We sell home appliances online under our own brand and want to add a corded window cleaning robot: it clings to the pane, wets the glass and wipes it. Our buyers want to stop cleaning upstairs windows from a ladder.

1. It cleans upright, framed panes, and whatever it moves on must leave no marks on the wet glass.
2. At most 330 mm long, 165 mm wide and 75 mm high without its lead, and 1.2 kg with water. One hand puts it on the pane and takes it off.
3. It holds on wet or dry glass. If the mains fails, it holds for another 20 minutes. The command that stops the cleaning must never let go of the pane.
4. It takes our safety rope, a cord of 4 to 5 mm, and withstands a pull of 450 N on it.
5. It runs on 24 V from an outside adapter with a 5.5 x 2.1 mm barrel plug and locking nut. Rated power is 72 W.
6. It carries 30 ml of water and sprays whichever way it faces on the pane.
7. Its lamps and remote control work from both sides of the glass.
8. Buyers change the washable pads without tools, with the robot on its back. That must not switch anything on.
9. It survives parcel drops. Our returns desk must be able to swap a drive or the battery with ordinary cross-head screwdrivers.
10. We plan 50,000 a year, at a factory cost of no more than 45 euros, packed.
11. The maker moulds plastics and assembles small appliances. Its moulds can have up to four slides, but no unscrewing cores.

## Design

## Holding a kilogram on wet glass

I expect 1.0 kg dry, so 10 N with 30 ml of water. Suction has to turn that into friction. At 2.8 kPa, a suction circle of 110 mm pulls 0.0095 m² x 2,800 Pa = 27 N. Two circles, at a friction of 0.5 for wet cloth, hold 27 N against sliding.

While the robot walks, only one pad grips: 27 N x 0.5 = 13 N against 10 N. That is thin, and with the body level its weight also twists that pad, by 10 N x 75 mm = 0.75 N m. So the fan must also reach 5.6 kPa, which doubles the grip. At 2.8 kPa that pad bears 13 N or 27 N x 0.5 x 0.062 m = 0.84 N m, but slips under 77% and 89% of them together (0.77² + 0.89² = 1.4, above 1). The other pad's spin adds up to 0.84 N m, and more with more suction, unless it turns the way that holds the body up. So the controller turns it that way and raises the suction before each step, not just when its gyro reports a slip; how far, and how fast the body may swing, has to be tested, as fan and drives heat up.

## Moving on nothing but cloth

| Choice | Taken | Rejected, at the brief's limits |
|---|---|---|
| Travel | two turning cloth discs | two 20 mm tracks leave 125 mm of the 165 mm for a pad, and run on wet glass |
| Disc drive | motor lying flat, worm and spur gears | motor upright: 17 mm below it, 43 mm of motor and 2 mm of shell leave 13 mm of the 75 for the reducer |
| Suction | one fan for both pads | two fans need a second motor and bridge, which add cost |
| Spray | ultrasonic mesh disc on a wick | a pump's pick-up draws air when the robot turns |
| Filler | push-in silicone plug | a screw cap usually needs an unscrewing core |

One disc grips while the other spins. A spinning pad resists being carried sideways much less, so the body swings about the gripping disc; then they swap.

The pads are 149 mm across at 150 mm centres: 299 mm long, with 1 mm between them. Pads of 165 mm would use up the whole 330 mm and need more torque.

## Torque at the discs, speed at the fan

The ring presses the cloth at a mean radius of about 62 mm. To be safe both ways, I reckon holding with a low friction and torque with a higher one.

| Axis | Needs | Has |
|---|---|---|
| Disc, in work | 27 N x 0.062 m x 0.6 to 0.8 = 1.0 to 1.3 N m, plus 0.06 for the felt seal | 10 mN m x 291 x 0.52 = 1.5 N m at 26 rpm |
| Disc, at its limit | 53 N x 0.062 m x 0.68, plus 0.06 for the felt = 2.3 N m | 2.3 N m, with the motor held to 0.66 A |
| Fan | 8.5 mN m at 19,000 rpm, 16.5 at 26,500 (estimates) | 15 mN m rated, 20 at its peak, so full suction is for short times |

A single-start worm drives a 56-tooth wheel, whose 10-tooth pinion drives a 52-tooth gear: 56 x 5.2 = 291. A 693 ball bearing takes the worm's thrust of up to 24 N both ways. Two 688 bearings, 14.5 mm from centre to centre, carry the output shaft. The glass pushes each disc up with 53 N at the peak; this ends in the gear lid, which three ribs stiffen.

The drives have brushed motors without encoders, for the cost aim; the controller works from motor current and gyro. The worm doesn't lock, so the bridges short the motors at rest.

The impeller is 68 mm across. At 19,000 rpm its rim runs at 68 m/s, and 1.2 x 68² = 5.5 kPa, of which I count on half.

## Keeping air and water on their own paths

Air passes the cloth, the wheel's spokes and a port in the chassis into a plenum of 85 mm, then the impeller, and leaves by slots in the two grip scoops. The scoops are 97 mm apart, which a hand can span. Felt on soft foam seals each turning wheel to the chassis.

The water sits in a welded tank. A felt wick spans it and touches the back of the mesh, so some felt dips in the water at any heading. The plug lies in a closed well, and three 3 mm drains let out spills.

## When the mains fails or the robot falls

The battery holds 14.8 V x 0.65 Ah = 9.6 Wh. At 22 W for the fan, that is 26 minutes, or about 23 after losses, and less than 20 once the pack falls below about 87% of its capacity. So when the mains fails, the controller stops the discs and holds at 2.4 kPa, which leaves 27 N x 2.4 / 2.8 = 23 N against 10 N. The fan's power falls at least as fast as its suction, so the pack lasts 23 x 2.8 / 2.4 = 27 minutes, or 20 at 75% of its capacity. The controller refuses to start on less than 20 minutes' charge. The peak suction needs 26,500 / 1,600 = 16.6 V plus the drop in the windings, so only the adapter can give it.

The rope runs round a 12 mm pillar of the chassis, in a 6 mm way. It pulls 2.5 mm above the gussets: 450 N x 2.5 mm on a tube of 12 x 6.4 mm gives about 7 MPa in bending, where ABS yields at about 40. A boss of the shell holds the pillar's upper end.

## What 50,000 a year makes of the pieces

| Pieces | Material | Process, and what it asks |
|---|---|---|
| Shell, chassis, button, wheels, pad rings, tank and lid, plenum cover, atomiser cap, strap, clamp | ABS | injection moulded, with draft; the shell uses all four slides |
| Gear cases and lids, fan cover, impeller, shroud | PA6-GF30 | moulded, with the gear cases' bearing seats on the core |
| Windows, light guides | PC | moulded |
| Output gears | PA6 | moulded 0.6% small, to allow for swelling |
| Worm wheels | acetal | moulded with the pinion, reamed, hobbed |
| Worms | steel 11SMnPb30 | turned in one chucking |
| Output shafts | stainless 303 | turned, milled, journals ground |
| Wheel hubs | sintered stainless steel | pressed, so the square costs no milling |
| Fill plug, atomiser seal | silicone | compression moulded |
| Pads | microfibre | cut, and sewn to an elastic hem |
| Felt and foam seals, wick, battery foam | felt, foam | die-cut |
| Three boards | FR4 | etched, reflowed, varnished; two headers are soldered through the main board |

Motors, bearings, battery, mesh disc, pressure sensor, plugs and screws are bought.

## Leads, assembly and the returns desk

Leads from the cord end cross above the gear lid and beside the fan's dome. No two sockets on the main board are alike, and no lead crosses a turning joint. The supply and button leads are long enough for the open shell to lie beside the chassis.

Gear motors, fan, sprayer and shell are built as units. Into the chassis go the status window and its board, the plenum cover, gear motors, fan, sprayer, battery and main board. Then the leads are plugged in and the shell is closed with eight screws from below. Seals, wheels and pads come last.

For service, the pads pull off and one screw frees each wheel; then the eight shell screws can be reached. The battery lies under the main board. A drive is swapped as a whole unit. The main board, whose corner overlaps the fan cover, comes out first, then the fan unit, whose cover overlaps the gear lids. The wheel screws need fresh thread locker.

## Check against the brief

| Need | Verdict |
|---|---|
| 1 No marks | only cloth touches the glass; streaks to be tested |
| 2 Size | met: 299 x 149 x 68 mm, of 330 x 165 x 75 |
| 2 Mass | met by estimate: 1.03 kg with water, of 1.2 |
| 2 One hand | the grips suit one, at 97 mm across. Taking the robot off isn't shown: the fan stops as the button is let go after 3 s, so the same hand must press it, 40 mm from the grips' middle, and hold on. If trials show that it can't, the button must move |
| 3 Hold on glass | missed at 2.8 kPa during a level step on wet glass; to be tested at more |
| 3 Mains failure, 20 min | met by estimate: about 27 minutes at 2.4 kPa with a new, full pack, and 20 at 75% of its capacity; on less charge the robot doesn't start |
| 3 Stop command | laid down for the button, but not met until the controller's program is shown to obey: a short press ends the cleaning and stops the discs, never the fan; that takes a press of 3 s, which counts only if it begins after the cleaning has ended, not when a leak or a mains failure has merely stopped the discs. So a stop press that is held too long doesn't let go of the pane. The remote's stop has no rule yet: it must stop the discs and never the fan, and be tested |
| 4 Rope | cord fits; pillar calculated, 450 N through the chassis to be tested |
| 5 Supply | 24 V and plug met, by an inline 5.5 x 2.1 mm socket with a thread for the locking nut |
| 5 72 W | met by estimate in work: 50 W at 2.8 kPa. Not shown at peak suction: 70 W rests on an estimated 56 W for the fan, which must be measured before the discs' speed is set. Both discs at their limit would make it 90 W, so the controller slows them to keep within 72 W: at 40% of their voltage, 90 W - 0.6 x 2 x 0.66 A x 24 V = 71 W, or 3 A from the adapter |
| 6 Water, 30 ml | to be tested: about 1,110 mm² x 28.7 mm = 32 ml to the brim, and felt and pins take up about 1 ml of it |
| 6 Spray at any heading | to be tested |
| 7 Both sides | met: lamps and a receiver above, and again behind a window in the underside |
| 8 Pads | met by estimate: rings snap on and off at about 30 N; the button lies 0.6 mm below the top |
| 9 Drops | to be tested |
| 9 Service | met, by the steps above |
| 10 Volume | moulding and die-cutting suit 50,000 a year, but the hours on moulds, lathes and assembly line are still to be reckoned |
| 10 Cost | not costed; one fan, brushed motors, no encoders and no pump serve it. Pieces, assembly and packing must be priced against the 45 euros before release |
| 11 Moulds | met: four slides at most, no unscrewing cores |

Weak spots that stay open:
- Both pads share one plenum without a valve, so a leak at one weakens both; when the pressure sensor shows one, the controller stops the discs and raises the suction. How large a leak the fan can make up for, also on the battery, needs a test.
- At peak suction, a pad with friction above about 0.68 stalls its drive, so the suction for a step must stay below the level that stalls it, or the drive must be stronger.
- A round pad stops 31 mm short of a square corner, measured on the diagonal; I have to ask the brand whether its buyers can live with that.
- The fan bridge may carry almost 4 A, and its copper must be tested at that current.
- There is no separate emergency stop; whether one is wanted is a question for the brand too.

## Before it hangs over a street

The suction for a level step, and the speed of its swing, still have to be found by test, and the model that follows has no figures for them. That holds up the release, and so do the controller's rules, with the one still missing for the remote's stop, until its program is shown to keep them. Those for suction, charge and both stops guard against a fall; the 72 W limit is the brief's.

design.py (build123d, millimetres) builds the pieces and their assembly, and ends with product, the parts list, where each made piece names the folder of its shop programs. Its other words: bodies: what moves as one, the first standing still; joins: how the copies of a body hold; joints: a tree, each at 0 in the pose drawn; loose: taken away before the rest moves; stops: copies that meet at the end of a range; couples: gears, screws, belts and cables; cables: drawn only; order: each copy with the way it comes from, and how far; show: about six seconds of the product at work; yearly: how many are made in a year; spec: the ratings, loads, sizes and flows of such a product; drives: what moves each axis; tools: tool points with their payload. Part 1 of 3:

FILE: design.py
"""Twin-disc window cleaning robot with an ultrasonic sprayer. The glass is z = 0; the cord end is -x, the button end +x."""

import math
from functools import cache

from build123d import *


# Mouldings and screws
WALL, THIN, DRAFT = 2, 1.6, 1
SLOPE = math.tan(math.radians(DRAFT))
LEAD_IN = 0.4
BASE = (Align.CENTER, Align.CENTER, Align.MIN)
BIG_PILOT, BIG_CLEAR, BIG_BOSS = 2.3, 3.2, 6  # for thread-forming screws 2.9 x 9.5
SMALL_PILOT, SMALL_CLEAR, SMALL_BOSS = 1.75, 2.5, 4.6  # for thread-forming screws 2.2 x 6.5
PILOT_GRIP = 4  # depth at which a pilot hole has its size

# Body: a quarter of the plan at the foot and at the brow of the side wall
FOOT = [(0, 60.6), (9, 60.6), (18, 60.7), (25, 61.4), (31, 63.4), (37, 66.5), (43, 68.6), (51, 69.3), (62, 69.2),
        (76, 68.2), (90, 66.3), (105, 62.7), (119, 57), (130, 48.6), (137.5, 38.6), (142, 27), (144.4, 13.5), (145, 0)]
BROW = [(0, 49), (10, 49), (20, 49.2), (28, 51), (34.6, 55.5), (40, 61.7), (45.8, 66.3), (54, 67.9), (64, 68),
        (77, 67), (90, 65.1), (104.6, 61.6), (118.2, 56), (128.8, 47.7), (136.1, 38), (140.4, 26.5), (142.7, 13.2), (143.3, 0)]
STRETCHES = (8, 11, 15)  # the points at which waist, flank, corner and end meet
KNEE = 4  # height over which the wall turns from upright into its lean
BROW_R = 2.5
CROWN, ARCH_X, ARCH_Y = 68, 650, 700  # height of the top, and its radii along and across
DISH_L, DISH_W, DISH_R, DISH_BANK, DISH_DEEP = 209, 75, 30, 9, 3.5  # the shallow dish in the top
DISH_FADE = (25, 95)  # it deepens between these distances from the middle
BAND_LOW, BAND_TOP = 17, 25
FLOOR = BAND_LOW + WALL
LAP, LAP_PLAY, LIP, LIP_TOP = 1.1, 0.15, 1.5, 27  # lap joint between shell and chassis
TABS = [(17.6, 37), (47.5, 50.5)]  # stretches of x where the shell reaches down over the band

# Shell
SCOOP_L, SCOOP_R, SCOOP_END, SCOOP_BLEND = 61, 19, 10, 3
SCOOP_Y, SCOOP_Z = 67.7, 54  # axis of the grip scoop
VENT_W, VENT_PITCH, VENT_Z = 2.3, 5, 51.5
VENT_HIGHS = [4.5, 6, 7.5, 8, 8.5, 8.5, 8, 7.5, 6, 4.5]
BUTTON_X, BUTTON_D, BUTTON_PLAY = 40.3, 15.5, 0.3
BUTTON_SUNK = 0.6  # the robot lies on its back while the pads are changed
BUTTON_FLANGE_D, BUTTON_STOP, BUTTON_FLOAT = 17.6, 63, 0.5  # the flange stays clear of the shell, so that no tolerance presses the switch
WINDOW_X, WINDOW_L, WINDOW_W, WINDOW_T, WINDOW_LEDGE = 73.5, 35.5, 16.5, 1.2, 2
LAMPS, PINHOLE = [(91, -11), (91, 0), (91, 11)], 1.3
GUIDE_D, GUIDE_L, GUIDE_SEAT, GUIDE_PLAY = 3, 3.4, 56, 0.15
BUZZER_X, BUZZER_HOLE, BUZZER_PITCH, BUZZER_ROWS = 111.2, 1, 2.2, 4
FILL_AT, FILL_L, FILL_W, FILL_T, FILL_PROUD = (-73.8, -52.6), 33, 18.5, 2.6, 0.4
FILL_WELL_HOLE, FILL_WELL_LOW = 16, FILL_PROUD - FILL_T - THIN  # the plug lies in a closed well, through whose floor the tank's neck rises
FILL_TAB_W, FILL_TAB_FROM, FILL_TAB_TO, FILL_TAB_T = 7.2, 12.5, 20, 1.4
BEVEL = 14  # edges of window and plug, so that their seats draw on the sloping top
NOZZLE_AT, NOZZLE_TURN = (-123, -53.7, 35.5), 235
DIMPLE_D, DIMPLE_DEEP = 16.5, 2.3
NOZZLE_D = 7.5  # clears the mist's cone, 6.7 across here
DIMPLE_RUN_OUT = 0.8  # its cone runs on so far beyond the wall
DIMPLE_MOUTH = DIMPLE_D + (DIMPLE_D - NOZZLE_D) * DIMPLE_RUN_OUT / DIMPLE_DEEP
CORD_Z, CORD_D, SLEEVE_NOSE = 43, 4.4, 6
SLEEVE_X, SLEEVE_D = -142.7, 7  # strain relief of the lead
CLAMP_X, CLAMP_Y, CLAMP_TOP, CLAMP_T = -132, 7.5, 40.8, 3
CLAMP_BITE = 0.45  # saddle and clamp each squeeze the sleeve onto the cord by so much
CLAMP_GROOVE_Z = CORD_Z - CLAMP_TOP + CLAMP_BITE
END_TOWER = (133, 19, 36)  # x, y and top of the pillars that join chassis and shell: one in each corner
SIDE_TOWERS = [(49, 58.5, 42), (76, -58.8, 42)]  # and these, with the two opposite them
TOWER_D, TOWER_BORE = 9.4, 6.2
# The safety rope and its carabiner come loose in the box
ROPE_AT, ROPE_POST_D, ROPE_SOCKET, ROPE_WAY, ROPE_TOP = (-END_TOWER[0], END_TOWER[1]), 12, 2, 6, 33
DRAINS, DRAIN_D = [(-138, 0), (-114, -50), (138, 0)], 3  # spilt water leaves the chassis outside the felt seal

# Discs
DISC_X, PAD_D, PAD_T = 75, 149, 4
HEM_D, HEM_R = 123, 3.5
RING_D, RING_ID, RING_H = PAD_D - 2 * PAD_T, 105, 5
WHEEL_D, WHEEL_LOW, WHEEL_WIDEST, WHEEL_STEP, WHEEL_TOP = 115, 6, 6.7, 13.9, 14.8
RING_SEAT, RING_TOP = WHEEL_D / 2 + 0.25, WHEEL_STEP + 2
SPOKES, SPOKE_T, HALF_SPOKE_T, LAND_ID, BRACE_D = 12, 2.7, 1.7, 95, 54
LAND_D, LAND_Z = 108, 14  # the sunk face on which the felt runs
HUB_D, HUB_LOW, HUB_BOSS_D, HUB_NOSE_D = 24, 8.4, 12, 10.4  # a sintered hub is moulded in; the screw clamps it against the bearing
STAR_D, STAR_LOW, STAR_T, STAR_TEETH, STAR_GAP = 20, 10.1, 3, 12, 3  # its flange carries 2.3 N m into the plastic at 5 MPa
WASHER_D, WASHER_T = 9, 0.8
LUGS, LUG_W, LUG_CATCH, LUG_SLOT = 4, 8, 0.5, 1.5  # ramps on both sides: the ring goes on and comes off with about 30 N
# Pointed dogs on the spokes meet a crown of pointed teeth on the ring, so the ring turns itself home from any angle
RING_TEETH, TOOTH_W, NOTCH_W, TOOTH_EAVES, DOG_W, DOG_TIP, ROOF = 60, 1.8, 2.8, 9, 2.5, 6.3, 35
RIDGES, RIDGE_H = 24, 0.6  # ridges under the ring drive the cloth
# Thin felt rides on a ring of soft foam, which is squeezed by a third: 5 kPa on 961 mm2, or 0.06 N m of drag.
FELT_ID, FELT_D, FELT_T, SEAL_FOAM_T = 99, 105, 1, 3

# Gear motor, about its output shaft, with the motor along +x
UNIT_TURN = 12
GEAR_MODULE, GEAR_TEETH, PINION_TEETH, PINION_SHIFT, GEAR_BACKLASH = 1, 52, 10, 0.4, 0.1  # the gear is shifted in as far as the pinion is out
PINION_TOPPING = 0.12  # taken off the pinion's tips, so that they keep a land
GEAR_ROOT_R = 0.4  # fillets at the roots of the moulded teeth
GEAR_SWELL = 0.006  # the nylon gear's teeth are moulded this much small, and grow to size as they take up water from the air
WORM_MODULE, WORM_WHEEL_TEETH, WORM_PITCH_D, WORM_BACKLASH = 0.7, 56, 5.6, 0.05
PRESSURE_ANGLE = 20
HELIX = math.degrees(math.asin(WORM_MODULE / WORM_PITCH_D))
WORM_LEAD = math.pi * WORM_MODULE / math.cos(math.radians(HELIX))
WORM_WHEEL_R = WORM_WHEEL_TEETH * WORM_LEAD / (2 * math.pi)
PINION_TURN, GEAR_CENTRES = 226, GEAR_MODULE * (GEAR_TEETH + PINION_TEETH) / 2
PINION_X, PINION_Y = GEAR_CENTRES * math.cos(math.radians(PINION_TURN)), GEAR_CENTRES * math.sin(math.radians(PINION_TURN))
WORM_Y, WORM_Z = PINION_Y - WORM_WHEEL_R - WORM_PITCH_D / 2, 35
GEAR_LOW, GEAR_W, PINION_W, WORM_WHEEL_W = 24, 7.5, 8, 6
GEAR_HUB_D, GEAR_RIM_D, GEAR_WEB = 16.5, 43, 2.4
MOTOR_X, FLANGE_T, WORM_X = PINION_X + 22, 2.5, PINION_X + 19
WORM_HUB_D, WORM_NECK_D, WORM_JOURNAL_D, WORM_BORE, WORM_DRILL = 6, 3.7, 2.98, 2.28, 2.1
WORM_HUB_L, WORM_FROM, WORM_TO, WORM_NECK_TO, WORM_L, WORM_BORE_L, WORM_DRILL_L = 11, 13.5, 24.5, 31.5, 37.4, 9.6, 10.3
# A ball bearing between the worm's shoulder and a clip takes its thrust both ways, 24 N at most. The worm is pressed on with the motor's rotor in mid float.
THRUST_BORE, THRUST_D, THRUST_W, THRUST_X = 3, 8, 4, WORM_X - WORM_NECK_TO
CLIP_D, CLIP_T, CLIP_GROOVE_D, CLIP_GROOVE_W, CLIP_AT = 6, 0.6, 2.3, 0.65, WORM_NECK_TO + THRUST_W  # DIN 6799, size 2.3
THRUST_WALL, THRUST_SLOT, THRUST_PLAY = 1.4, 6.8, 0.04  # the bearing lies in a pocket between two slotted walls, under the lid
PIN_D, PIN_L, PIN_LOW, IDLER_BORE = 4, 20, 20.5, 4.1
CASE_LOW, TROUGH_LOW, CASE_STEP, CASE_TOP = 20.2, 29.4, 29.8, 39
CASE_ROOMS = [(0, 0, 27.3, CASE_LOW), (PINION_X, PINION_Y, 7.2, CASE_LOW), (PINION_X, PINION_Y, 21, CASE_STEP)]  # x, y, radius, underside
TROUGH_W, TROUGH_END, PILOT_D = 8.2, WORM_X - WORM_L - 0.8 - THIN, 20
CASE_EARS = [(31.9, 8.5), (-21.2, 25.3), (TROUGH_END - 4, WORM_Y + 2.5)]
# The suction presses the output shaft against the lid; ribs lead that from the bearing to three screws round it
RIB_SCREWS, LID_RIB_T, LID_RIB_H = [(-10.5, 28.8), (26.5, -15.3), (-30.5, 0)], 1.2, 5
LID_SCREWS = [*RIB_SCREWS, (THRUST_X, WORM_Y - 7.6)]
BEARING_BORE, BEARING_D, BEARING_W, BEARING_LIP = 8, 16, 5, 13.6  # 688-2RS
BEARING_ZS = (18.2, 32.7)
DOWEL_AT, DOWEL_D = (22.4, 20.9), 3  # moulded on the case; with the idler pin, it holds the lid's bearing in line
BEARING_SEAT, PIN_SEAT, MOTOR_SEAT = 15.92, 3.96, 10.1  # as moulded; bearing and pin are pressed into the case, and the lid carries the pin's other end
LID_PLAY = 0.06  # on bearing, pin and dowel, so that the lid lifts off
O_RING_T, GLAND_D, GLAND_LOW = 1.5, 22.4, 18.2  # the case's O-ring is squeezed by 20 % across, so that it doesn't bow the floor
SHAFT_LOW, SHAFT_D, JOURNAL_D, GEAR_FLATS, HUB_FLATS, HUB_FLATS_L = 8.8, 11.5, 8.008, 9, 6, 9.7  # gear and wheel sit on squares
SHOULDER_D, SHOULDER_L = 10, 0.3  # the shoulders touch only the bearings' inner rings
SHAFT_THREAD, SHAFT_THREAD_L, SHAFT_DRILL, SHAFT_DRILL_L = 3, 8, 2.5, 10
MOTOR_D, MOTOR_L, MOTOR_CAP, MOTOR_TAGS, MOTOR_TAG_R = 27.7, 37.8, 5.5, 5, 9.1  # 385 can
FLUX_RING_D, FLUX_RING_FROM, FLUX_RING_L = 29.2, 5, 22
MOTOR_SHAFT, MOTOR_SHAFT_L, MOTOR_BOSS, MOTOR_BOSS_H, MOTOR_SCREW_R = 2.3, 12, 10, 2, 8

# Fan
PLENUM_ID, PLENUM_D, PLENUM_TOP = 85, 89.6, 26
GASKET_ID, GASKET_D, GASKET_T = 84.8, 91, 2
DECK, EYE_D = 27.4, 22  # underside of the plenum cover, and the fan's inlet
DECK_SCREWS = [(sx * 32, sy * 38.5) for sx in (1, -1) for sy in (1, -1)]
VOLUTE = [(36, -62), (38.2, 0), (40.5, 62)]  # radius and angle of one scroll: tongue, middle, outlet
FAN_SEAT, FAN_COVER_Z, DOME_D = 40, 41, 30.6
IMPELLER_D, IMPELLER_T, IMPELLER_HUB_D, IMPELLER_HUB_L = 68, 1.5, 11, 4
BLADES, BLADE_T, BLADE_H, BLADE_SINK = 9, 1.2, 6, 0.4
BLADE = [(14.5, 0), (24, -30), (33, -52)]  # radius and angle along a backward-curved blade
SHROUD_T, SHROUD_EYE = 1.4, 26.4
BALANCE_W, BALANCE_H = 2.5, 0.6  # the rotor is balanced on its motor to G6.3, by cuts in this rim of the shroud
FAN_MOTOR_D, FAN_MOTOR_H, FAN_BASE_D, FAN_BASE_T, FAN_STATOR_D, FAN_STACK = 27.9, 19.2, 24, 3.5, 22, 7  # 2207 outrunner
FAN_SHAFT, FAN_STUD, FAN_SCREW_R = 5, 13, 8
FAN_PILOT_D, FAN_PILOT_L = 4.98, 3.6  # the plain, ground part of the shaft, which centres the impeller's reamed bore
FAN_MOTOR_Z = FAN_SEAT + FAN_MOTOR_H

# Tank and atomiser; depths are measured from the fill plug's face and from the face of the atomiser's collar
TANK = [(-129.6, -40.1), (-103.6, -58.3), (-80, -61.6), (-58, -62.4), (-58, -39), (-125.5, -35)]
TANK_LOW, TANK_R, TANK_RIM = 21.5, 3.2, -8.2
TANK_WELLS, WELL_D, WELL_LOW = [(-64, -35.6), (-112, -32.7)], 7.6, 26
NECK_D, NECK_BORE = 14.6, 11.4
NECK_GASKET_W, NECK_GASKET_T = 3.5, 4  # squeezed by 30 % between the tank's lid and the filler's well
BREATHER_AT, BREATHER_HOLE, BREATHER_D, BREATHER_T = (-22, 6), 2, 7.6, 0.25  # lets air in as the water is used
SPRAY_DIP, SPRAY_BACK = 7, 4.4  # the mist is aimed at the glass, from so far behind the dimple's floor
ATOMISER_D, ATOMISER_T, ATOMISER_FACE = 16, 0.7, -0.6
COLLAR_D, SEAL_D, SEAL_T, SEAL_LIP, SEAL_SEAT, OUTLET_D = 22, 18.6, 1.6, 0.8, -2.55, 10  # the seal is squeezed by 23 %
FLARE = math.tan(math.radians(SPRAY_DIP + 2 * DRAFT))  # collar, seat and outlet are cones, so that a level slide draws
# A felt wick spans the tank, so that it dips in the water however the robot stands on the pane; its tongue presses on the back of the mesh
WICK_T, WICK_R, WICK_TIP, WICK_PINCH = 3, 1, ATOMISER_T - ATOMISER_FACE - 0.2, 0.5
WICK_OUTLINE = [(-2.5, WICK_TIP), (2.5, WICK_TIP), (2.5, 4.7), (22.5, 4.7), (39, 13.2), (54.5, 23.5), (44, 39), (-6, 8), (-6, 4.7), (-2.5, 4.7)]
WICK_HOLE_AT, WICK_HOLE, WICK_POSTS, WICK_POST_D = (40, 25.5), 12, [(9, 11), (27, 14), (49, 25)], 2.6
WICK_PEGS, WICK_PEG_HOLE = [(16, 11), (28, 21.5)], 3  # pegs of the lid pass through it and keep its tongue on the mesh

# Battery, boards and plugs
BATTERY_AT, BATTERY_L, BATTERY_W, BATTERY_H = (81.5, 44.5), 54, 26, 20.6  # four cells of 5 x 25 x 48 and their protection board, wrapped
FOAM_L, FOAM_W, FOAM_R, FOAM_T, BATTERY_LOW = 48, 17, 2, 4, FLOOR + 3  # the soft foam leaves the cells 2 mm to swell
BATTERY_PLAY, STRAP_T = 0.5, 1.4
STRAP_POSTS = [(BATTERY_AT[0] + s * 31.2, BATTERY_AT[1] - 1) for s in (-1, 1)]
MAIN_Z, MAIN_T, MAIN_POST = 45, 1.6, (113, -14)
MAIN_BOARD = [(38, 17), (47, 12), (58, -8), (90, -8), (96, -19), (122, -19), (122, 42), (112, 53), (50, 53), (38, 41)]
SENSOR_AT, SENSOR_W, SENSOR_H, SENSOR_PORT = (112, 4), 7, 3.5, 6
NIPPLE_D, NIPPLE_TOP, TUBE_D, TUBE_BORE = 3, 27, 4.6, 2.6
SMALL_T = 1.2  # the two small boards
KEY_Z, KEY_MOUTH = 50, 27
KEY_BOARD = [(26, -17), (46, -17), (49, -14), (96, -14), (96, 14), (49, 14), (46, 17), (26, 17)]
KEY_SCREWS = [(BUTTON_X, -14), (BUTTON_X, 14), (84.5, -5.5)]  # two of them flank the switch and take the finger's force
KEY_PEGS = [(31, -13), (31, 13)]  # they centre the button in its hole
SWITCH_W, SWITCH_H, SWITCH_BODY, SWITCH_STEM, SWITCH_TRAVEL = 6, 7, 3.5, 3.5, 0.25
STATUS_Y, STATUS_L, STATUS_W = 51.5, 26, 7
STATUS_Z, STATUS_MOUTH = 25, 28
STATUS_BOARD = [(-22, -5.5), (29, -5.5), (29, 5.5), (-22, 5.5)]
STATUS_SCREWS = [(-18, STATUS_Y), (18, STATUS_Y)]
# JST series: pitch, length beyond the end pins, width, height of the header, height when mated, height of the header's floor
JST = {"VH": (3.96, 3.9, 8.5, 15.4, 19.8, 9.2), "PH": (2, 5.9, 5, 6.6, 8.6, 2.1), "SH": (1, 3, 2.9, 4.25, 6.3, 1.5)}
VH_PIN_IN, VH_PIN_HOLE = 2, 1.7  # only the VH headers have pins through the board, so far from their backs and clear of the battery
# No two sockets of the main board are alike: series, pins, middle of the base, and the way in which a side-entry one opens
SOCKETS = {"supply": ("VH", 2, 54.5, 35.6, 180), "fan": ("VH", 3, 54.5, 24, 180), "battery": ("PH", 5, 59.5, 44.8, None), "motor A": ("PH", 2, 70, 47.8, None),
           "motor B": ("PH", 3, 103, -11.5, 270), "atomiser": ("SH", 2, 85, 48.5, None), "keys": ("SH", 7, 72.5, 20.5, None), "status": ("SH", 6, 79, 47.8, None)}
LEAD_PLUG_X, LEAD_PLUG_D, LEAD_PLUG_L = -215, 12, 26


def polar(r, degrees):
    return r * math.cos(math.radians(degrees)), r * math.sin(math.radians(degrees))


def ease(t):
    t = min(max(t, 0), 1)
    return t * t * (3 - 2 * t)


def top_z(x, y):
    """Height of the shell's top: a double arch, less the dish."""
    u, v = abs(x) - DISH_L / 2 + DISH_R, abs(y) - DISH_W / 2 + DISH_R
    outside = math.hypot(max(u, 0), max(v, 0)) + min(max(u, v), 0) - DISH_R
    dish = DISH_DEEP * ease((abs(x) - DISH_FADE[0]) / (DISH_FADE[1] - DISH_FADE[0])) * ease(0.5 - outside / DISH_BANK)
    return CROWN - x * x / (2 * ARCH_X) - y * y / (2 * ARCH_Y) - dish


def top_plane(x, y):
    """The plane that touches the shell's top at x, y."""
    along, across = top_z(x + 0.5, y) - top_z(x - 0.5, y), top_z(x, y + 0.5) - top_z(x, y - 0.5)
    return Plane((x, y, top_z(x, y)), x_dir=(1, 0, along), z_dir=(-along, -across, 1))


BUTTON, WINDOW, FILL = top_plane(BUTTON_X, 0), top_plane(WINDOW_X, 0), top_plane(*FILL_AT)
NOZZLE = Plane(NOZZLE_AT, x_dir=(*polar(1, NOZZLE_TURN + 90), 0), z_dir=(*polar(1, NOZZLE_TURN), 0))
SPRAY = Plane(NOZZLE.location * Pos(0, 0, -DIMPLE_DEEP) * Rot(SPRAY_DIP, 0, 0) * Pos(0, 0, -SPRAY_BACK))
WICK = Plane(SPRAY.origin, x_dir=SPRAY.x_dir, z_dir=SPRAY.y_dir)
UNITS = [Rot(0, 0, turn) * Pos(DISC_X, 0) * Rot(0, 0, UNIT_TURN) for turn in (180, 0)]  # gear motors A and B
DISCS = [(-DISC_X, 0), (DISC_X, 0)]
PILLARS = [(s * x, s * y, z) for x, y, z in (*SIDE_TOWERS, END_TOWER, (*ROPE_AT, END_TOWER[2])) for s in (1, -1)]
UNIT_POSTS = [tuple((unit * Pos(ear)).position)[:2] for unit in UNITS for ear in CASE_EARS]
FAN_POSTS = [polar(r + BIG_BOSS / 2, angle + turn) for turn in (0, 180) for r, angle in VOLUTE[::2]]
FAN_PEGS = [polar(VOLUTE[1][0] + 2, VOLUTE[1][1] + turn) for turn in (0, 180)]


# Features that the mouldings share; each acts at the current locations

def post(d, tip, root, mode=Mode.ADD):
    """A round boss or core, d across at the level tip and drafted toward the level root."""
    radii = d / 2, d / 2 + abs(tip - root) * SLOPE
    with Locations((0, 0, min(tip, root))):
        Cone(*(radii if tip < root else radii[::-1]), abs(tip - root), align=BASE, mode=mode)


def rod(d, z0, z1, mode=Mode.ADD):
    with Locations((0, 0, min(z0, z1))):
        Cylinder(d / 2, abs(z1 - z0), align=BASE, mode=mode)


def bore(d, z0, z1):
    rod(d, z0, z1, Mode.SUBTRACT)


def pilot(d, mouth, floor, mode=Mode.SUBTRACT):
    """The cored hole for a thread-forming screw: d across where the thread grips, with a little over half a degree of draft."""
    deep, slope = abs(floor - mouth), 0.6 * SLOPE
    radii = d / 2 + PILOT_GRIP * slope, d / 2 + (PILOT_GRIP - deep) * slope
    with Locations((0, 0, min(mouth, floor))):
        Cone(*(radii if mouth < floor else radii[::-1]), deep, align=BASE, mode=mode)


def lead_in(d, mouth, way, mode=Mode.SUBTRACT):
    """A chamfer at the mouth of a bore that opens upward (way 1) or downward (way -1)."""
    with Locations((0, 0, mouth - way * LEAD_IN / 2)):
        Cone(*(d / 2, d / 2 + LEAD_IN)[::way], LEAD_IN, mode=mode)


def rib(a, b, thick, root, tip, mode=Mode.ADD):
    """A drafted wall from a to b, of that thickness at the level root."""
    way = Vector(b) - Vector(a)
    with BuildSketch(Plane((Vector(a) + way / 2) + Vector(0, 0, root), x_dir=way, z_dir=(0, 0, tip - root))) as foot:
        Rectangle(way.length, thick)
    extrude(foot.sketch, abs(tip - root), taper=DRAFT, mode=mode)


def turned(*profile):
    """The solid of revolution about z of a profile of (radius, z) corners."""
    with BuildPart(mode=Mode.PRIVATE) as solid:
        with BuildSketch(Plane.XZ):
            with BuildLine():
                Polyline(*profile, close=True)
            make_face()
        revolve(axis=Axis.Z)
    return solid.part


def hoop(inside, outside, root, tip):
    """A round wall with those diameters at its tip, drafted on both faces."""
    grow = abs(tip - root) * SLOPE
    return turned((inside / 2, tip), (outside / 2, tip), (outside / 2 + grow, root), (inside / 2 - grow, root))


# The skin

def plan(z, inset=0, upright=False):
    """The body's outline at height z, set in by inset. Upright: the outline of the foot, without lean or draft."""
    def risen(level):
        return math.hypot(max(level - BAND_TOP, 0), KNEE) - KNEE

    quarter = [Vector(*foot, z) + (Vector(brow) - Vector(foot)) * (0 if upright else risen(z) / risen(top_z(*brow))) for foot, brow in zip(FOOT, BROW)][::-1]
    half = quarter + [Vector(-p.X, p.Y, z) for p in quarter[-2::-1]]
    ring = half + [Vector(p.X, -p.Y, z) for p in half[-2:0:-1]]
    inset += 0 if upright else SLOPE * (z - BAND_TOP)
    steps = [math.dist(a, b) for a, b in zip(FOOT, FOOT[1:])]
    steps = (steps[::-1] + steps) * 2
    ways = [((p - ring[k - 1]) * (steps[k] / steps[k - 1]) + (ring[(k + 1) % len(ring)] - p) * (steps[k - 1] / steps[k])).normalized() for k, p in enumerate(ring)]
    ring = [p + way.rotate(Axis.Z, 90) * inset for p, way in zip(ring, ways)] * 2
    count = len(FOOT) - 1
    cuts = sorted(n * count + s * k for n in (1, 3) for s in (1, -1) for k in STRETCHES)
    return Wire([Edge.make_spline(ring[a:b + 1], [ways[a], ways[b % len(ways)]], parameters=[sum((steps * 2)[a:k]) for k in range(a, b + 1)], scale=False)
                 for a, b in zip(cuts, cuts[1:] + [cuts[0] + 4 * count])])


def upright_body(*levels):
    """The foot's outline lofted through (z, inset) levels."""
    return Solid.make_loft([plan(z, inset, upright=True) for z, inset in levels], ruled=True)


def hull(inset, low):
    """The shell's body from the level low up, inset from its outer face: lofted walls under the lofted top."""
    def section(x):
        ys = range(-75, 76, 3)
        arch = Edge.make_spline([(x, y, top_z(x, y) - inset) for y in ys], parameters=list(ys))
        return Wire([arch, *Wire.make_polygon([arch @ 1, (x, ys[-1], 90), (x, ys[0], 90), arch @ 0], close=False).edges()])

    with BuildPart(mode=Mode.PRIVATE) as body:
        add(Solid.make_loft([plan(low + (CROWN + 5 - low) * k / 10, inset) for k in range(11)]))
        add(Solid.make_loft([section(x) for x in range(-150, 151, 3)]), mode=Mode.SUBTRACT)
        if not inset:
            fillet(body.faces().sort_by(Axis.Z)[-1].edges(), BROW_R)
    return body.part


def scoop(side, more=0):
    """The round-ended barrel that forms a grip scoop."""
    with BuildPart(mode=Mode.PRIVATE) as barrel:
        with Locations((0, side * SCOOP_Y, SCOOP_Z)):
            Cylinder(SCOOP_R + more, SCOOP_L + 2 * more, rotation=(0, 90, 0))
        fillet(barrel.edges().filter_by(GeomType.CIRCLE), SCOOP_END + more)
        if more:  # behind the scoop the wall runs straight up, so that the core draws
            with BuildSketch(Plane.XY.offset(SCOOP_Z - 0.5)):
                with Locations((0, side * SCOOP_Y)):
                    RectangleRounded(SCOOP_L + 2 * more - 0.1, 2 * (SCOOP_R + more) - 0.1, SCOOP_END + more)
            extrude(amount=SCOOP_R + more + 2, taper=-DRAFT)
    return barrel.part


def vents(side):
    with BuildPart(mode=Mode.PRIVATE) as slots:
        with BuildSketch(Plane.XZ.offset(-side * (SCOOP_Y - SCOOP_R))):
            for k, high in enumerate(VENT_HIGHS):
                with Locations(((k - (len(VENT_HIGHS) - 1) / 2) * VENT_PITCH, VENT_Z)):
                    SlotOverall(high, VENT_W, rotation=90)
        extrude(amount=3 * WALL, both=True)
    return slots.part


def dimple():
    """The spray dimple, in the nozzle's plane, and its hole."""
    with BuildPart(mode=Mode.PRIVATE) as hollow:
        add(NOZZLE * turned((0, -DIMPLE_DEEP), (NOZZLE_D / 2, -DIMPLE_DEEP), (DIMPLE_MOUTH / 2, DIMPLE_RUN_OUT), (0, DIMPLE_RUN_OUT)))
        extrude(hollow.faces().sort_by(Axis(NOZZLE_AT, NOZZLE.z_dir))[0], 5, dir=(0, 1, 0))  # the hole runs along y, as the mould's slide does
    return hollow.part


def cord_hole():
    return Solid.make_cylinder(SLEEVE_NOSE / 2 + 0.1, 9, Plane((SLEEVE_X + 3.5, 0, CORD_Z), z_dir=(-1, 0, 0)))


def bevelled_oval(length, width, top, thick, turn=0):
    """An oval that narrows from its top face down."""
    with BuildPart(mode=Mode.PRIVATE) as oval:
        for z, less in ((top, 0), (top - thick, 2 * thick * math.tan(math.radians(BEVEL)))):
            with BuildSketch(Plane.XY.offset(z)):
                SlotOverall(length - less, width - less, rotation=turn)
        loft()
    return oval.part


@cache
def shell_openings():
    """The holes in the shell's top: button, window, filler, lamps and buzzer."""
    with BuildPart(mode=Mode.PRIVATE) as openings:
        with Locations((BUTTON_X, 0)):
            post(BUTTON_D + 2 * BUTTON_PLAY, BUTTON_STOP - 1, CROWN + 1)
        with Locations(WINDOW.location):
            add(bevelled_oval(WINDOW_L + 0.45, WINDOW_W + 0.45, 0.5, WINDOW_T + 0.5, 90))
            add(bevelled_oval(WINDOW_L - 2 * WINDOW_LEDGE, WINDOW_W - 2 * WINDOW_LEDGE, 0, 2 * WALL, 90))
        with Locations(FILL.location):
            add(bevelled_oval(FILL_L + 0.3, FILL_W + 0.3, FILL_PROUD, FILL_T))
        neck = FILL.from_local_coords((0, 0, FILL_WELL_LOW + THIN / 2))
        with Locations((neck.X, neck.Y)):
            post(FILL_WELL_HOLE, neck.Z - WALL - 0.5, neck.Z + WALL + 0.5)
        with Locations(*LAMPS):
            rod(PINHOLE, GUIDE_SEAT - 1, CROWN)
        for row in range(BUZZER_ROWS):
            with Locations((BUZZER_X + row * BUZZER_PITCH * math.sin(math.pi / 3), 0)):
                with GridLocations(1, BUZZER_PITCH, 1, BUZZER_ROWS - row):
                    rod(BUZZER_HOLE, KEY_Z, CROWN)
    return openings.part


@cache
def shell_outside():
    """The shell as a solid body, with all that is sunk into it from outside."""
    with BuildPart() as outside:
        add(hull(0, BAND_LOW))
        add([scoop(side) for side in (1, -1)], mode=Mode.SUBTRACT)
        fillet([edge for face in outside.faces() for rim in face.inner_wires() for edge in rim.edges()], SCOOP_BLEND)
        add([shell_openings(), vents(1), vents(-1), dimple(), cord_hole()], mode=Mode.SUBTRACT)
    return outside.part


def band_gaps():
    """What is cut from the shell's skirt to show the band, and the notch for the rope."""
    far, low = 200, BAND_LOW - 10
    edges = [TABS[0][0], TABS[0][1], TABS[1][0], TABS[1][1], far]
    edges = [-x for x in edges[::-1]] + edges
    with BuildPart(mode=Mode.PRIVATE) as gaps:
        with BuildSketch(Plane.XZ):
            for x0, x1 in zip(edges[::2], edges[1::2]):
                Polygon((x0 - 0.6, low), (x1 + 0.6, low), (x1, BAND_TOP), (x0, BAND_TOP), align=None)
        extrude(amount=far, both=True)
        with BuildSketch(Plane.YZ.offset(ROPE_AT[0])):
            half = ROPE_POST_D / 2 + ROPE_WAY
            with Locations((ROPE_AT[1], low)):
                Trapezoid(2 * half + 2, ROPE_TOP - low, 87, align=(Align.CENTER, Align.MIN))
        extrude(amount=-far - ROPE_AT[0])
    return gaps.part


@cache
def shell_room():
    """The room inside the shell, round its bosses and ribs."""
    key_top = KEY_Z + SMALL_T
    with BuildPart() as fittings:
        add([scoop(side, WALL) for side in (1, -1)])
        for x, y, z in PILLARS:
            with Locations((x, y)):
                post(BIG_BOSS, z, CROWN)
            out = Vector(0, math.copysign(1, y)) if abs(x) < END_TOWER[0] else Vector(math.copysign(1, x), 0)
            rib(Vector(x, y) + out * 2, Vector(x, y) + out * 12, THIN, CROWN, z + ROPE_SOCKET + 0.5)
        with Locations(*KEY_SCREWS):
            post(SMALL_BOSS, key_top, CROWN)
        with Locations(*KEY_PEGS):
            post(SMALL_CLEAR + 0.7, key_top, CROWN)
            add(turned((0, key_top), (SMALL_CLEAR / 2 - 0.05, key_top), (SMALL_CLEAR / 2 - 0.05, KEY_Z), (SMALL_CLEAR / 2 - LEAD_IN, KEY_Z - 0.6), (0, KEY_Z - 0.6)))
        with Locations(*LAMPS):
            post(GUIDE_D + 2.4, GUIDE_SEAT - 3, CROWN)
        with Locations((BUTTON_X, 0)):
            post(BUTTON_FLANGE_D + 1, BUTTON_STOP, CROWN + 1)
        with Locations(WINDOW.location):  # ledge for the window
            add(bevelled_oval(WINDOW_L + 3, WINDOW_W + 3, -WALL / 2, WINDOW_T + 0.4, 90))
        with Locations(FILL.location):  # the filler's well
            add(bevelled_oval(FILL_L + 3.5, FILL_W + 3.5, -WALL / 2, -WALL / 2 - FILL_WELL_LOW))
        with Locations((CLAMP_X, CLAMP_Y), (CLAMP_X, -CLAMP_Y)):
            post(BIG_BOSS, CLAMP_TOP, CROWN)
        rib((CLAMP_X, -CLAMP_Y), (CLAMP_X, CLAMP_Y), 2.6, CROWN, CORD_Z + 0.5)  # saddle for the lead
        with Locations((CLAMP_X, 0, CORD_Z - CLAMP_BITE)):
            Cylinder(SLEEVE_D / 2, 4, rotation=(0, 90, 0), mode=Mode.SUBTRACT)
        behind = NOZZLE.origin - NOZZLE.z_dir * (DIMPLE_DEEP - 1.5) - Vector(0, 0, NOZZLE_AT[2])
        rib(behind - NOZZLE.x_dir * DIMPLE_D, behind + NOZZLE.x_dir * DIMPLE_D, 6, CROWN, BAND_TOP)  # pad behind the dimple
        for x, y, z in PILLARS + [(x, y, key_top) for x, y in KEY_SCREWS] + [(CLAMP_X, s * CLAMP_Y, CLAMP_TOP) for s in (1, -1)]:
            with Locations((x, y)):
                pilot(SMALL_PILOT if z == key_top else BIG_PILOT, z, top_z(x, y) - WALL + 0.4)
        with Locations(*LAMPS):
            bore(GUIDE_D + GUIDE_PLAY, KEY_Z, GUIDE_SEAT)
    with BuildPart() as room:
        add(hull(WALL, LIP_TOP - 1))
        add(fittings.part, mode=Mode.SUBTRACT)
        add(upright_body((BAND_LOW - 10, LAP - 0.3), (LIP_TOP + 0.2, LAP)))
        add(band_gaps())
    return room.part


def make_shell():
    with BuildPart() as shell:
        add(shell_outside())
        add(shell_room(), mode=Mode.SUBTRACT)
    return shell.part


def make_chassis():
    step, inner = LAP + LAP_PLAY, LAP + LAP_PLAY + LIP
    with BuildPart() as tray:
        add(upright_body((BAND_LOW, 0.2), (BAND_TOP, 0)))
        fillet(tray.faces().sort_by(Axis.Z)[0].edges(), 0.8)
        with BuildSketch(Plane.XZ):  # recesses for the shell's tabs
            for x0, x1 in TABS:
                with Locations(((x0 + x1) / 2, BAND_LOW - 1), (-(x0 + x1) / 2, BAND_LOW - 1)):
                    Trapezoid(x1 - x0 + 0.55, BAND_TOP - BAND_LOW + 2, 89.2, align=(Align.CENTER, Align.MIN))
        extrude(amount=PAD_D, both=True, mode=Mode.SUBTRACT)
        add(upright_body((BAND_LOW, step + 0.2), (BAND_TOP, step), (LIP_TOP, step + 0.05)))
        add(upright_body((FLOOR, inner + 0.2), (LIP_TOP + 1, inner)), mode=Mode.SUBTRACT)
    root = FLOOR - 0.5
    with BuildPart() as fittings:
        add(hoop(PLENUM_ID, PLENUM_D, root, PLENUM_TOP))
        with Locations(*DISCS):
            post(GLAND_D + 2 * WALL, CASE_LOW, root)  # round the O-ring
            add(hoop(FELT_ID - 2.6, FELT_ID - 0.3, BAND_LOW + 0.5, BAND_LOW - 1))  # groove for the felt seal
            add(hoop(FELT_D + 0.3, FELT_D + 2.6, BAND_LOW + 0.5, BAND_LOW - 1))
        for x, _ in DISCS:  # ribs that keep the floor flat under suction
            for angle in (0, 40, 80, -40, -80):
                way = Vector(polar(math.copysign(1, x), angle))
                rib(Vector(x, 0) + way * (GLAND_D / 2 + 1), Vector(x, 0) + way * (FELT_ID / 2 - 18), 1.3, root, CASE_LOW - 0.2)
        for x, y, z in PILLARS:
            with Locations((x, y)):
                post(TOWER_D, z, root)
        rope_r = ROPE_POST_D / 2 + ROPE_WAY
        with BuildPart():  # wall that leads the rope round its pillar, and a rail on which it slides, level with its notch
            with Locations(ROPE_AT):
                add(hoop(2 * rope_r + 0.6, 2 * rope_r + 3.2, root, ROPE_TOP + 1))
                add(hoop(ROPE_POST_D + ROPE_WAY - 1, ROPE_POST_D + ROPE_WAY + 1, root, LIP_TOP))
            split(bisect_by=Plane((ROPE_AT[0] - 1, 0, FLOOR), z_dir=(1, 0, -2 * SLOPE)))
        for angle, reach in (*[(angle, rope_r + 1) for angle in range(-90, 91, 45)], (180, ROPE_POST_D / 2 + 2.5)):  # gussets brace the pillar against that wall and the rim
            rib(Vector(ROPE_AT) + Vector(polar(TOWER_D / 2, angle)), Vector(ROPE_AT) + Vector(polar(reach, angle)), 1.5, root, LIP_TOP)
        with Locations(ROPE_AT):
            post(ROPE_POST_D, END_TOWER[2] + ROPE_SOCKET, root)
        posts = [(DECK_SCREWS, BIG_BOSS, BIG_PILOT, DECK), (UNIT_POSTS, BIG_BOSS, BIG_PILOT, CASE_TOP - WALL), ([MAIN_POST], BIG_BOSS, BIG_PILOT, MAIN_Z),
                 (STRAP_POSTS, BIG_BOSS, BIG_PILOT, BATTERY_LOW + BATTERY_H), (TANK_WELLS, SMALL_BOSS, SMALL_PILOT, WELL_LOW), (STATUS_SCREWS, SMALL_BOSS, SMALL_PILOT, STATUS_Z)]
        for places, boss, _, top in posts:
            with Locations(*places):
                post(boss, top, root)
        for x in (-70, -100):  # rails under the tank
            rib((x, -42), (x, -55), 1.4, root, TANK_LOW)
        for side in (1, -1):  # pocket for the battery
            y = BATTERY_AT[1] + side * (BATTERY_W / 2 + BATTERY_PLAY + 0.75)
            for x in (BATTERY_AT[0] - 17, BATTERY_AT[0] + 13):
                rib((x - 4, y), (x + 4, y), 1.5, root, LIP_TOP)
        with Locations(SENSOR_AT):
            post(NIPPLE_D, NIPPLE_TOP, root)
    with BuildPart() as chassis:
        add(tray.part)
        add(fittings.part)
        with BuildPart(mode=Mode.SUBTRACT):
            for places, _, hole, top in posts:
                with Locations(*places):
                    pilot(hole, top, FLOOR - 0.4, Mode.ADD)
            for x, y, z in PILLARS:
                with Locations((x, y)):
                    post(TOWER_BORE, z - WALL, BAND_LOW)
                    rod(BIG_CLEAR, z - WALL, z)
            with Locations(ROPE_AT):  # the shell's boss stands in this socket, and holds the pillar's upper end
                rod(BIG_BOSS + 0.3, END_TOWER[2], END_TOWER[2] + ROPE_SOCKET)
                lead_in(BIG_BOSS + 0.3, END_TOWER[2] + ROPE_SOCKET, 1, Mode.ADD)
            with Locations(*DISCS):
                rod(PILOT_D + 0.2, BAND_LOW, FLOOR)
                rod(GLAND_D, GLAND_LOW, CASE_LOW)
                lead_in(GLAND_D, CASE_LOW, 1, Mode.ADD)
            with Locations(*DRAINS):
                rod(DRAIN_D, BAND_LOW, FLOOR)
            with Locations(SENSOR_AT):
                rod(1.2, BAND_LOW, NIPPLE_TOP)
            with BuildSketch(Plane.XY.offset(BAND_LOW)):  # suction ports, inside both the felt seal and the plenum
                with Locations(*DISCS):
                    Circle(FELT_ID / 2 - 2)
                Circle(PLENUM_ID / 2 - 0.5, mode=Mode.INTERSECT)
                with Locations((0, STATUS_Y)):
                    RectangleRounded(STATUS_L + 0.2, STATUS_W + 0.2, 1.1)
            extrude(amount=WALL)
    return chassis.part


# Trim

BUTTON_LOW = KEY_Z + SMALL_T + SWITCH_BODY + 1.2
BUTTON_FACE = Pos(-BUTTON_X, 0, -BUTTON_LOW) * BUTTON.location * Pos(0, 0, -BUTTON_SUNK)
BUTTON_FLANGE_Z = BUTTON_STOP - BUTTON_FLOAT - BUTTON_LOW - 1.2


def make_power_button():
    """Stands on z = 0 with the slit socket that springs onto the switch."""
    face, stop = BUTTON_FACE, BUTTON_STOP - BUTTON_FLOAT - BUTTON_LOW
    with BuildPart() as button:
        add(turned((0, BUTTON_FLANGE_Z), (BUTTON_FLANGE_D / 2, BUTTON_FLANGE_Z), (BUTTON_FLANGE_D / 2 - 0.05, stop), (BUTTON_D / 2, stop), (BUTTON_D / 2 - 0.12, stop + 6), (0, stop + 6)))
        split(bisect_by=Plane(face), keep=Keep.BOTTOM)
        fillet(button.faces().sort_by(Axis.Z)[-1].edges(), 0.5)
        with BuildPart(mode=Mode.SUBTRACT):
            post(BUTTON_D - 3, stop + 6, BUTTON_FLANGE_Z)
            split(bisect_by=Plane(face).offset(-1.5), keep=Keep.BOTTOM)
        with BuildPart():
            post(SWITCH_STEM + 2, 0, stop + 6)
            split(bisect_by=Plane(face).offset(-1), keep=Keep.BOTTOM)
        bore(SWITCH_STEM - 0.2, 0, SWITCH_H - SWITCH_BODY - 1.2)
        post(2.5, stop + 1.6, 0, Mode.SUBTRACT)
        rib((-SWITCH_STEM, 0), (SWITCH_STEM, 0), 1.3, 0, stop + 0.4, Mode.SUBTRACT)
        with BuildSketch(Plane(face)):  # relief for the fingertip: an open ring and a bar
            Circle(5)
            Circle(3.9, mode=Mode.SUBTRACT)
            with Locations((4.5, 0)):
                Rectangle(3, 3.4, mode=Mode.SUBTRACT)
            with Locations((3.2, 0)):
                SlotOverall(5.4, 1.1)
        extrude(amount=-0.25, taper=15, mode=Mode.SUBTRACT)
    return button.part


def make_infrared_window():
    with BuildPart() as window:
        add(bevelled_oval(WINDOW_L, WINDOW_W, 0, WINDOW_T, 90))
    return window.part


def make_light_guide():
    with BuildPart() as guide:
        rod(GUIDE_D, -GUIDE_L, 0)
        chamfer(guide.edges().sort_by(Axis.Z)[-1], 0.3)
        rod(PINHOLE - 0.1, 0, top_z(*LAMPS[0]) - GUIDE_SEAT - 0.3)
    return guide.part


def make_status_window():
    with BuildPart() as window:
        with BuildSketch():
            RectangleRounded(STATUS_L + 3, STATUS_W + 3, 1.5)
        extrude(amount=1)
        with BuildSketch():
            RectangleRounded(STATUS_L, STATUS_W, 1)
        extrude(amount=-WALL)
        with BuildSketch(Plane.XY.offset(1)):
            RectangleRounded(STATUS_L - 2.4, STATUS_W - 2.4, 0.5)
        extrude(amount=0.3 - WALL, mode=Mode.SUBTRACT)
    return window.part

def make_fill_plug():
    under = FILL_PROUD - FILL_T
    with BuildPart() as plug:
        add(bevelled_oval(FILL_L, FILL_W, FILL_PROUD, FILL_T))
        fillet(plug.faces().sort_by(Axis.Z)[-1].edges(), 0.4)
        with BuildSketch(Plane.XY.offset(FILL_PROUD - 0.2)):
            with Locations((FILL_TAB_TO - FILL_TAB_W / 2, 0)):
                Circle(FILL_TAB_W / 2)
                Rectangle(FILL_TAB_TO - FILL_TAB_W / 2 - FILL_TAB_FROM, FILL_TAB_W, align=(Align.MAX, Align.CENTER))
        extrude(amount=FILL_TAB_T)
        neck = NECK_BORE / 2
        add(turned((3.9, under), (neck + 0.2, under), (neck + 0.2, under - 2), (neck + 0.55, under - 2.8), (neck + 0.55, under - 3.4), (neck - 0.4, under - 5),
                   (4, under - 5)))  # stopper with a sealing bead
    return plug.part


def make_cord_clamp():
    with BuildPart() as clamp:
        with BuildSketch():
            SlotOverall(2 * CLAMP_Y + 7, 6.4, rotation=90)
        extrude(amount=-CLAMP_T, taper=DRAFT)
        with Locations((0, 0, CLAMP_GROOVE_Z)):
            Cylinder(SLEEVE_D / 2, 8, rotation=(0, 90, 0), mode=Mode.SUBTRACT)
        with Locations((0, CLAMP_Y), (0, -CLAMP_Y)):
            bore(BIG_CLEAR, -CLAMP_T, 0)
    return clamp.part


# Discs

def make_pad():
    """A round cloth whose elastic hem is drawn over the ring."""
    r, middle = RING_D / 2 - RING_H / 2, PAD_T + RING_H / 2
    with BuildPart() as pad:
        with BuildSketch(Plane.XZ) as section:
            with Locations((0, middle)):
                SlotCenterToCenter(2 * r, RING_H + 2 * PAD_T)
                SlotCenterToCenter(2 * r, RING_H, mode=Mode.SUBTRACT)
                Rectangle(HEM_D, PAD_D, align=(Align.CENTER, Align.MIN), mode=Mode.SUBTRACT)
            split(bisect_by=Plane.YZ)
            fillet(section.vertices().filter_by_position(Axis.X, HEM_D / 2 - 1, HEM_D / 2 + 1).sort_by(Axis.Y)[0], HEM_R)
        revolve(axis=Axis.Z)
    return pad.part


LUG_TIP = WHEEL_D / 2 - 0.1 - LUG_CATCH


def lug_windows():
    """The openings under the ring's lugs, outside the face on which it seals. Their roofs are the ramps by which the lugs let go."""
    with BuildPart(mode=Mode.PRIVATE) as window:
        rib((LUG_TIP - 0.3, 0), (RING_SEAT + 0.2, 0), LUG_W + 0.8, PAD_T, WHEEL_STEP + 0.1 + LUG_CATCH)
        split(bisect_by=Plane((LUG_TIP + LUG_CATCH, 0, WHEEL_STEP + 0.1), z_dir=(1, 0, 1)), keep=Keep.BOTTOM)
    return [Rot(0, 0, k * 360 / LUGS) * window.part for k in range(LUGS)]


def ring_teeth():
    """The ring's teeth, inside the face on which it seals."""
    rise = (math.pi * (RING_ID + 2 * TOOTH_W) / RING_TEETH - NOTCH_W + 0.2) / 2 / math.tan(math.radians(ROOF))
    foot, eaves, top = NOTCH_W / 2 - 0.03, NOTCH_W / 2 + 0.03, NOTCH_W / 2 + 0.03 + rise * math.tan(math.radians(ROOF))
    with BuildPart(mode=Mode.PRIVATE) as notch:
        with BuildSketch(Plane.YZ.offset(RING_ID / 2 - 1)):
            Polygon((-foot, WHEEL_LOW), (foot, WHEEL_LOW), (eaves, TOOTH_EAVES), (top, TOOTH_EAVES + rise), (-top, TOOTH_EAVES + rise), (-eaves, TOOTH_EAVES), align=None)
        extrude(amount=TOOTH_W + 2)
    with BuildPart(mode=Mode.PRIVATE) as teeth:
        inside, outside, tip = RING_ID / 2, RING_ID / 2 + TOOTH_W, TOOTH_EAVES + rise - 0.01
        add(turned((inside, WHEEL_LOW), (outside, WHEEL_LOW), (outside - 0.09, tip), (inside + 0.09, tip)))
        with PolarLocations(0, RING_TEETH):
            add(notch.part, mode=Mode.SUBTRACT)
    return teeth.part


def make_pad_ring():
    low, top, seat = PAD_T, RING_TOP, RING_SEAT
    with BuildPart() as ring:
        with BuildSketch(Plane.XZ):
            with BuildLine():
                edge = RING_D / 2 - RING_H / 2
                Polyline((edge, low + RING_H), (edge - 0.5, low + RING_H), (edge - 0.6, WHEEL_LOW), (seat + 1.35, WHEEL_LOW), (seat + 1.2, top),
                         (seat + 0.15, top), (seat, WHEEL_LOW), (RING_ID / 2, WHEEL_LOW), (RING_ID / 2, low), (edge, low))
                ThreePointArc((edge, low), (RING_D / 2, low + RING_H / 2), (edge, low + RING_H))
            make_face()
        revolve(axis=Axis.Z)
        for k in range(SPOKES):
            angle = (k + 0.5) * 360 / SPOKES
            rib(polar(seat + 0.8, angle), polar(edge, angle), 1.2, WHEEL_LOW - 0.5, low + RING_H)
        for k in range(RIDGES):
            angle = (k + 0.5) * 360 / RIDGES
            rib(polar(seat + 2, angle), polar(edge - 1, angle), 1, low + 0.1, low - RIDGE_H)
        add(ring_teeth())
        for k in range(LUGS):  # each lug stands on a finger between two slots, and catches over the wheel's bevel
            turn = Rot(0, 0, k * 360 / LUGS)
            with BuildSketch(Plane(turn * Plane.XZ.location)):
                Polygon((LUG_TIP, WHEEL_STEP - 1), (seat + 0.7, WHEEL_STEP - 1), (seat + 0.7, top), (seat - 0.05, top), (LUG_TIP, WHEEL_TOP), align=None)
            extrude(amount=LUG_W / 2 + 0.5, both=True)
            for y in ((LUG_W + LUG_SLOT) / 2, -(LUG_W + LUG_SLOT) / 2):
                rib(*[(turn * Pos(x, y)).position for x in (LUG_TIP - 1, seat + 2)], LUG_SLOT, top, WHEEL_LOW, Mode.SUBTRACT)
        add(lug_windows(), mode=Mode.SUBTRACT)
    return ring.part


def make_wheel_hub():
    top, boss = BEARING_ZS[0], HUB_BOSS_D / 2
    with BuildPart() as hub:
        with BuildSketch(Plane.XY.offset(STAR_LOW)) as star:
            Circle(STAR_D / 2)
            with PolarLocations(STAR_D / 2, STAR_TEETH):
                Circle(STAR_GAP / 2, mode=Mode.SUBTRACT)
            fillet(star.vertices(), 0.4)
        extrude(amount=STAR_T)
        add(turned((0, HUB_LOW), (boss, HUB_LOW), (boss, top - 0.5), (boss - 0.2, top - 0.5), (HUB_NOSE_D / 2, top), (0, top)))
        with BuildSketch(Plane.XY.offset(HUB_LOW)):
            Circle(BEARING_BORE / 2 + 0.05)
            Rectangle(HUB_FLATS + 0.06, HUB_FLATS + 0.06, mode=Mode.INTERSECT)
        extrude(amount=top - HUB_LOW, mode=Mode.SUBTRACT)
    return hub.part


def make_wheel():
    r, under, spoke_end = WHEEL_D / 2, LAND_Z - WALL, RING_ID / 2 - 0.5
    with BuildPart(mode=Mode.PRIVATE) as dog:
        with BuildSketch(Plane.YZ.offset(spoke_end - 1)):
            eaves = DOG_TIP + DOG_W / 2 / math.tan(math.radians(ROOF))
            Polygon((0, DOG_TIP), (DOG_W / 2, eaves), (DOG_W / 2 + 0.07, under + 0.1), (-DOG_W / 2 - 0.07, under + 0.1), (-DOG_W / 2, eaves), align=None)
        extrude(amount=r - spoke_end - 1)
        split(bisect_by=Plane((spoke_end - 1, 0, under + 0.2), z_dir=(1, 0, SLOPE)))
    with BuildPart() as wheel:
        add(turned((r - 2.5, WHEEL_LOW), (r - 0.5, WHEEL_LOW), (r, WHEEL_WIDEST), (r - 0.1, WHEEL_STEP), (r - 1, WHEEL_TOP), (LAND_ID / 2, WHEEL_TOP),
                   (LAND_ID / 2 + 0.1, under), (r - 2.6, under)))
        add(hoop(BRACE_D - 1.3, BRACE_D + 1.3, WHEEL_TOP, WHEEL_LOW))
        rod(BRACE_D, WHEEL_TOP - WALL, WHEEL_TOP)  # web that stiffens the spokes at the hub; the air passes outside the brace
        post(HUB_D, WHEEL_LOW, WHEEL_TOP)
        for k in range(SPOKES):  # every other spoke runs only from the brace to the rim
            start, thick = (BRACE_D / 2, HALF_SPOKE_T) if k % 2 else (HUB_D / 2 - 1, SPOKE_T)
            rib(polar(start, k * 360 / SPOKES), polar(spoke_end, k * 360 / SPOKES), thick, WHEEL_TOP, WHEEL_LOW)
        with PolarLocations(0, SPOKES):
            add(dog.part)
        add(hoop(LAND_ID + 2.4, LAND_D, WHEEL_TOP + 0.1, LAND_Z), mode=Mode.SUBTRACT)
        post(STAR_D, HUB_LOW, WHEEL_LOW, Mode.SUBTRACT)
        bore(HUB_BOSS_D, HUB_LOW, WHEEL_TOP)
        add(make_wheel_hub(), mode=Mode.SUBTRACT)
    return wheel.part


def make_felt_seal():
    with BuildPart() as seal:
        rod(FELT_D, 0, FELT_T)
        bore(FELT_ID, 0, FELT_T)
    return seal.part


def make_seal_foam():
    """Soft EPDM foam with half-closed cells, 5 kPa at a third; adhesive on both faces."""
    with BuildPart() as foam:
        rod(FELT_D, 0, SEAL_FOAM_T)
        bore(FELT_ID, 0, SEAL_FOAM_T)
    return foam.part


# Gear motor

def gear_outline(module, teeth, shift=0, backlash=GEAR_BACKLASH, helix=0, topping=0, root_r=0):
    """Involute teeth, the first on +x, with fillets of root_r at their roots."""
    angle = math.atan(math.tan(math.radians(PRESSURE_ANGLE)) / math.cos(math.radians(helix)))
    pitch = module * teeth / 2 / math.cos(math.radians(helix))
    base, tip, root = pitch * math.cos(angle), pitch + module * (1 + shift) - topping, pitch - module * (1.25 - shift)

    def half(r):
        roll = math.acos(base / max(r, base))
        return (math.pi * pitch / teeth + 2 * shift * module * math.tan(angle) - backlash) / (2 * pitch) + math.tan(angle) - angle - math.tan(roll) + roll

    def flank(r, side, k):
        return polar(r, k * 360 / teeth + side * math.degrees(half(r)))

    centres = root + root_r
    if centres > math.hypot(base, root_r):  # the fillet meets the involute
        foot = heel = math.hypot(base, math.sqrt(centres ** 2 - base ** 2) - root_r)
        toe = half(centres) + root_r / base
    else:  # it meets the radial stretch under the base circle
        foot, heel = base, math.sqrt(centres ** 2 - root_r ** 2)
        toe = half(base) + math.asin(root_r / centres)
    radii, edges = [foot + (tip - foot) * t for t in (0, 0.2, 0.55, 1)], []
    for k in range(teeth):
        edges += [Edge.make_spline([flank(r, -1, k) for r in radii]), Edge.make_line(flank(tip, -1, k), flank(tip, 1, k)), Edge.make_spline([flank(r, 1, k) for r in radii[::-1]])]
        floor = []
        for side, n in ((1, k), (-1, k + 1)):
            turn = n * 360 / teeth + side * math.degrees(toe)
            floor.append(polar(root, turn))
            if foot > heel:
                edges.append(Edge.make_line(flank(foot, side, n), flank(heel, side, n)))
            if root_r:
                edges.append(Edge.make_tangent_arc(floor[-1], polar(1, turn - side * 90), flank(heel, side, n)))
        edges.append(Edge.make_line(*floor))
    return Wire(edges)


def make_output_gear():
    with BuildPart() as gear:
        extrude(Face(gear_outline(GEAR_MODULE * (1 - GEAR_SWELL), GEAR_TEETH, -PINION_SHIFT, root_r=GEAR_ROOT_R)), GEAR_W, dir=(0, 0, 1))
        with BuildPart(mode=Mode.SUBTRACT):  # cored from both faces down to a middle web
            add(hoop(GEAR_HUB_D, GEAR_RIM_D, 0, (GEAR_W - GEAR_WEB) / 2))
            add(hoop(GEAR_HUB_D, GEAR_RIM_D, GEAR_W, (GEAR_W + GEAR_WEB) / 2))
            with PolarLocations(0, 3):
                Box(GEAR_RIM_D + 2, THIN, 2 * GEAR_W, mode=Mode.SUBTRACT)
        with BuildSketch():
            Circle(SHAFT_D / 2 - 0.03)
            Rectangle(GEAR_FLATS - 0.06, GEAR_FLATS - 0.06, mode=Mode.INTERSECT)
        extrude(amount=GEAR_W, mode=Mode.SUBTRACT)
        with BuildSketch(Plane.XY.offset(GEAR_W)):  # pads under the upper bearing's inner ring, so that the gear can't creep up
            with PolarLocations(GEAR_FLATS / 2 + 0.45, 4):
                Rectangle(0.8, 2)
        extrude(amount=BEARING_ZS[1] - GEAR_LOW - GEAR_W - 0.2)
        lead_in(GEAR_FLATS, 0, -1)
    return gear.part


def make_worm_wheel(finished=True):
    """The worm wheel with its pinion underneath; the pinion stands on z = 0. Unfinished, it is the moulding before it is reamed and hobbed."""
    top, tip_d = PINION_W + WORM_WHEEL_W, 2 * (WORM_WHEEL_R + WORM_MODULE)
    with BuildPart() as wheel:
        if finished:
            teeth = gear_outline(WORM_MODULE, WORM_WHEEL_TEETH, backlash=WORM_BACKLASH, helix=HELIX)
            twist = math.degrees(WORM_WHEEL_W / 2 * math.tan(math.radians(HELIX)) / WORM_WHEEL_R)
            add(Solid.make_loft([Pos(0, 0, PINION_W) * Rot(0, 0, -twist) * teeth, Pos(0, 0, top) * Rot(0, 0, twist) * teeth], ruled=True))
        else:
            add(turned((0, PINION_W), (tip_d / 2 + 0.03, PINION_W), (tip_d / 2 - 0.04, top), (0, top)))
        extrude(Face(gear_outline(GEAR_MODULE, PINION_TEETH, PINION_SHIFT, topping=PINION_TOPPING, root_r=GEAR_ROOT_R)), PINION_W, dir=(0, 0, 1))
        add(hoop(PIN_D + 4, tip_d - 6, top, PINION_W + 1.8), mode=Mode.SUBTRACT)
        if finished:
            bore(IDLER_BORE, 0, top)
        else:
            post(IDLER_BORE - 0.8, top, 0, Mode.SUBTRACT)
        with Locations((0, 0, LEAD_IN)):
            Cone(IDLER_BORE / 2 + LEAD_IN, IDLER_BORE / 2 - LEAD_IN, 2 * LEAD_IN, mode=Mode.SUBTRACT)
    return wheel.part


WORM_ROOT_D, WORM_TIP_D = WORM_PITCH_D - 2.5 * WORM_MODULE, WORM_PITCH_D + 2 * WORM_MODULE
WORM_GROOVE = WORM_LEAD / 2 + WORM_BACKLASH - 2.5 * WORM_MODULE * math.tan(math.radians(PRESSURE_ANGLE))  # width at the root
WORM_START = WORM_FROM - WORM_LEAD / 2  # where the groove crosses +x
WORM_NOSE, WORM_EDGE = WORM_TO - 1, 0.3  # where the thread starts to taper, and the chamfers
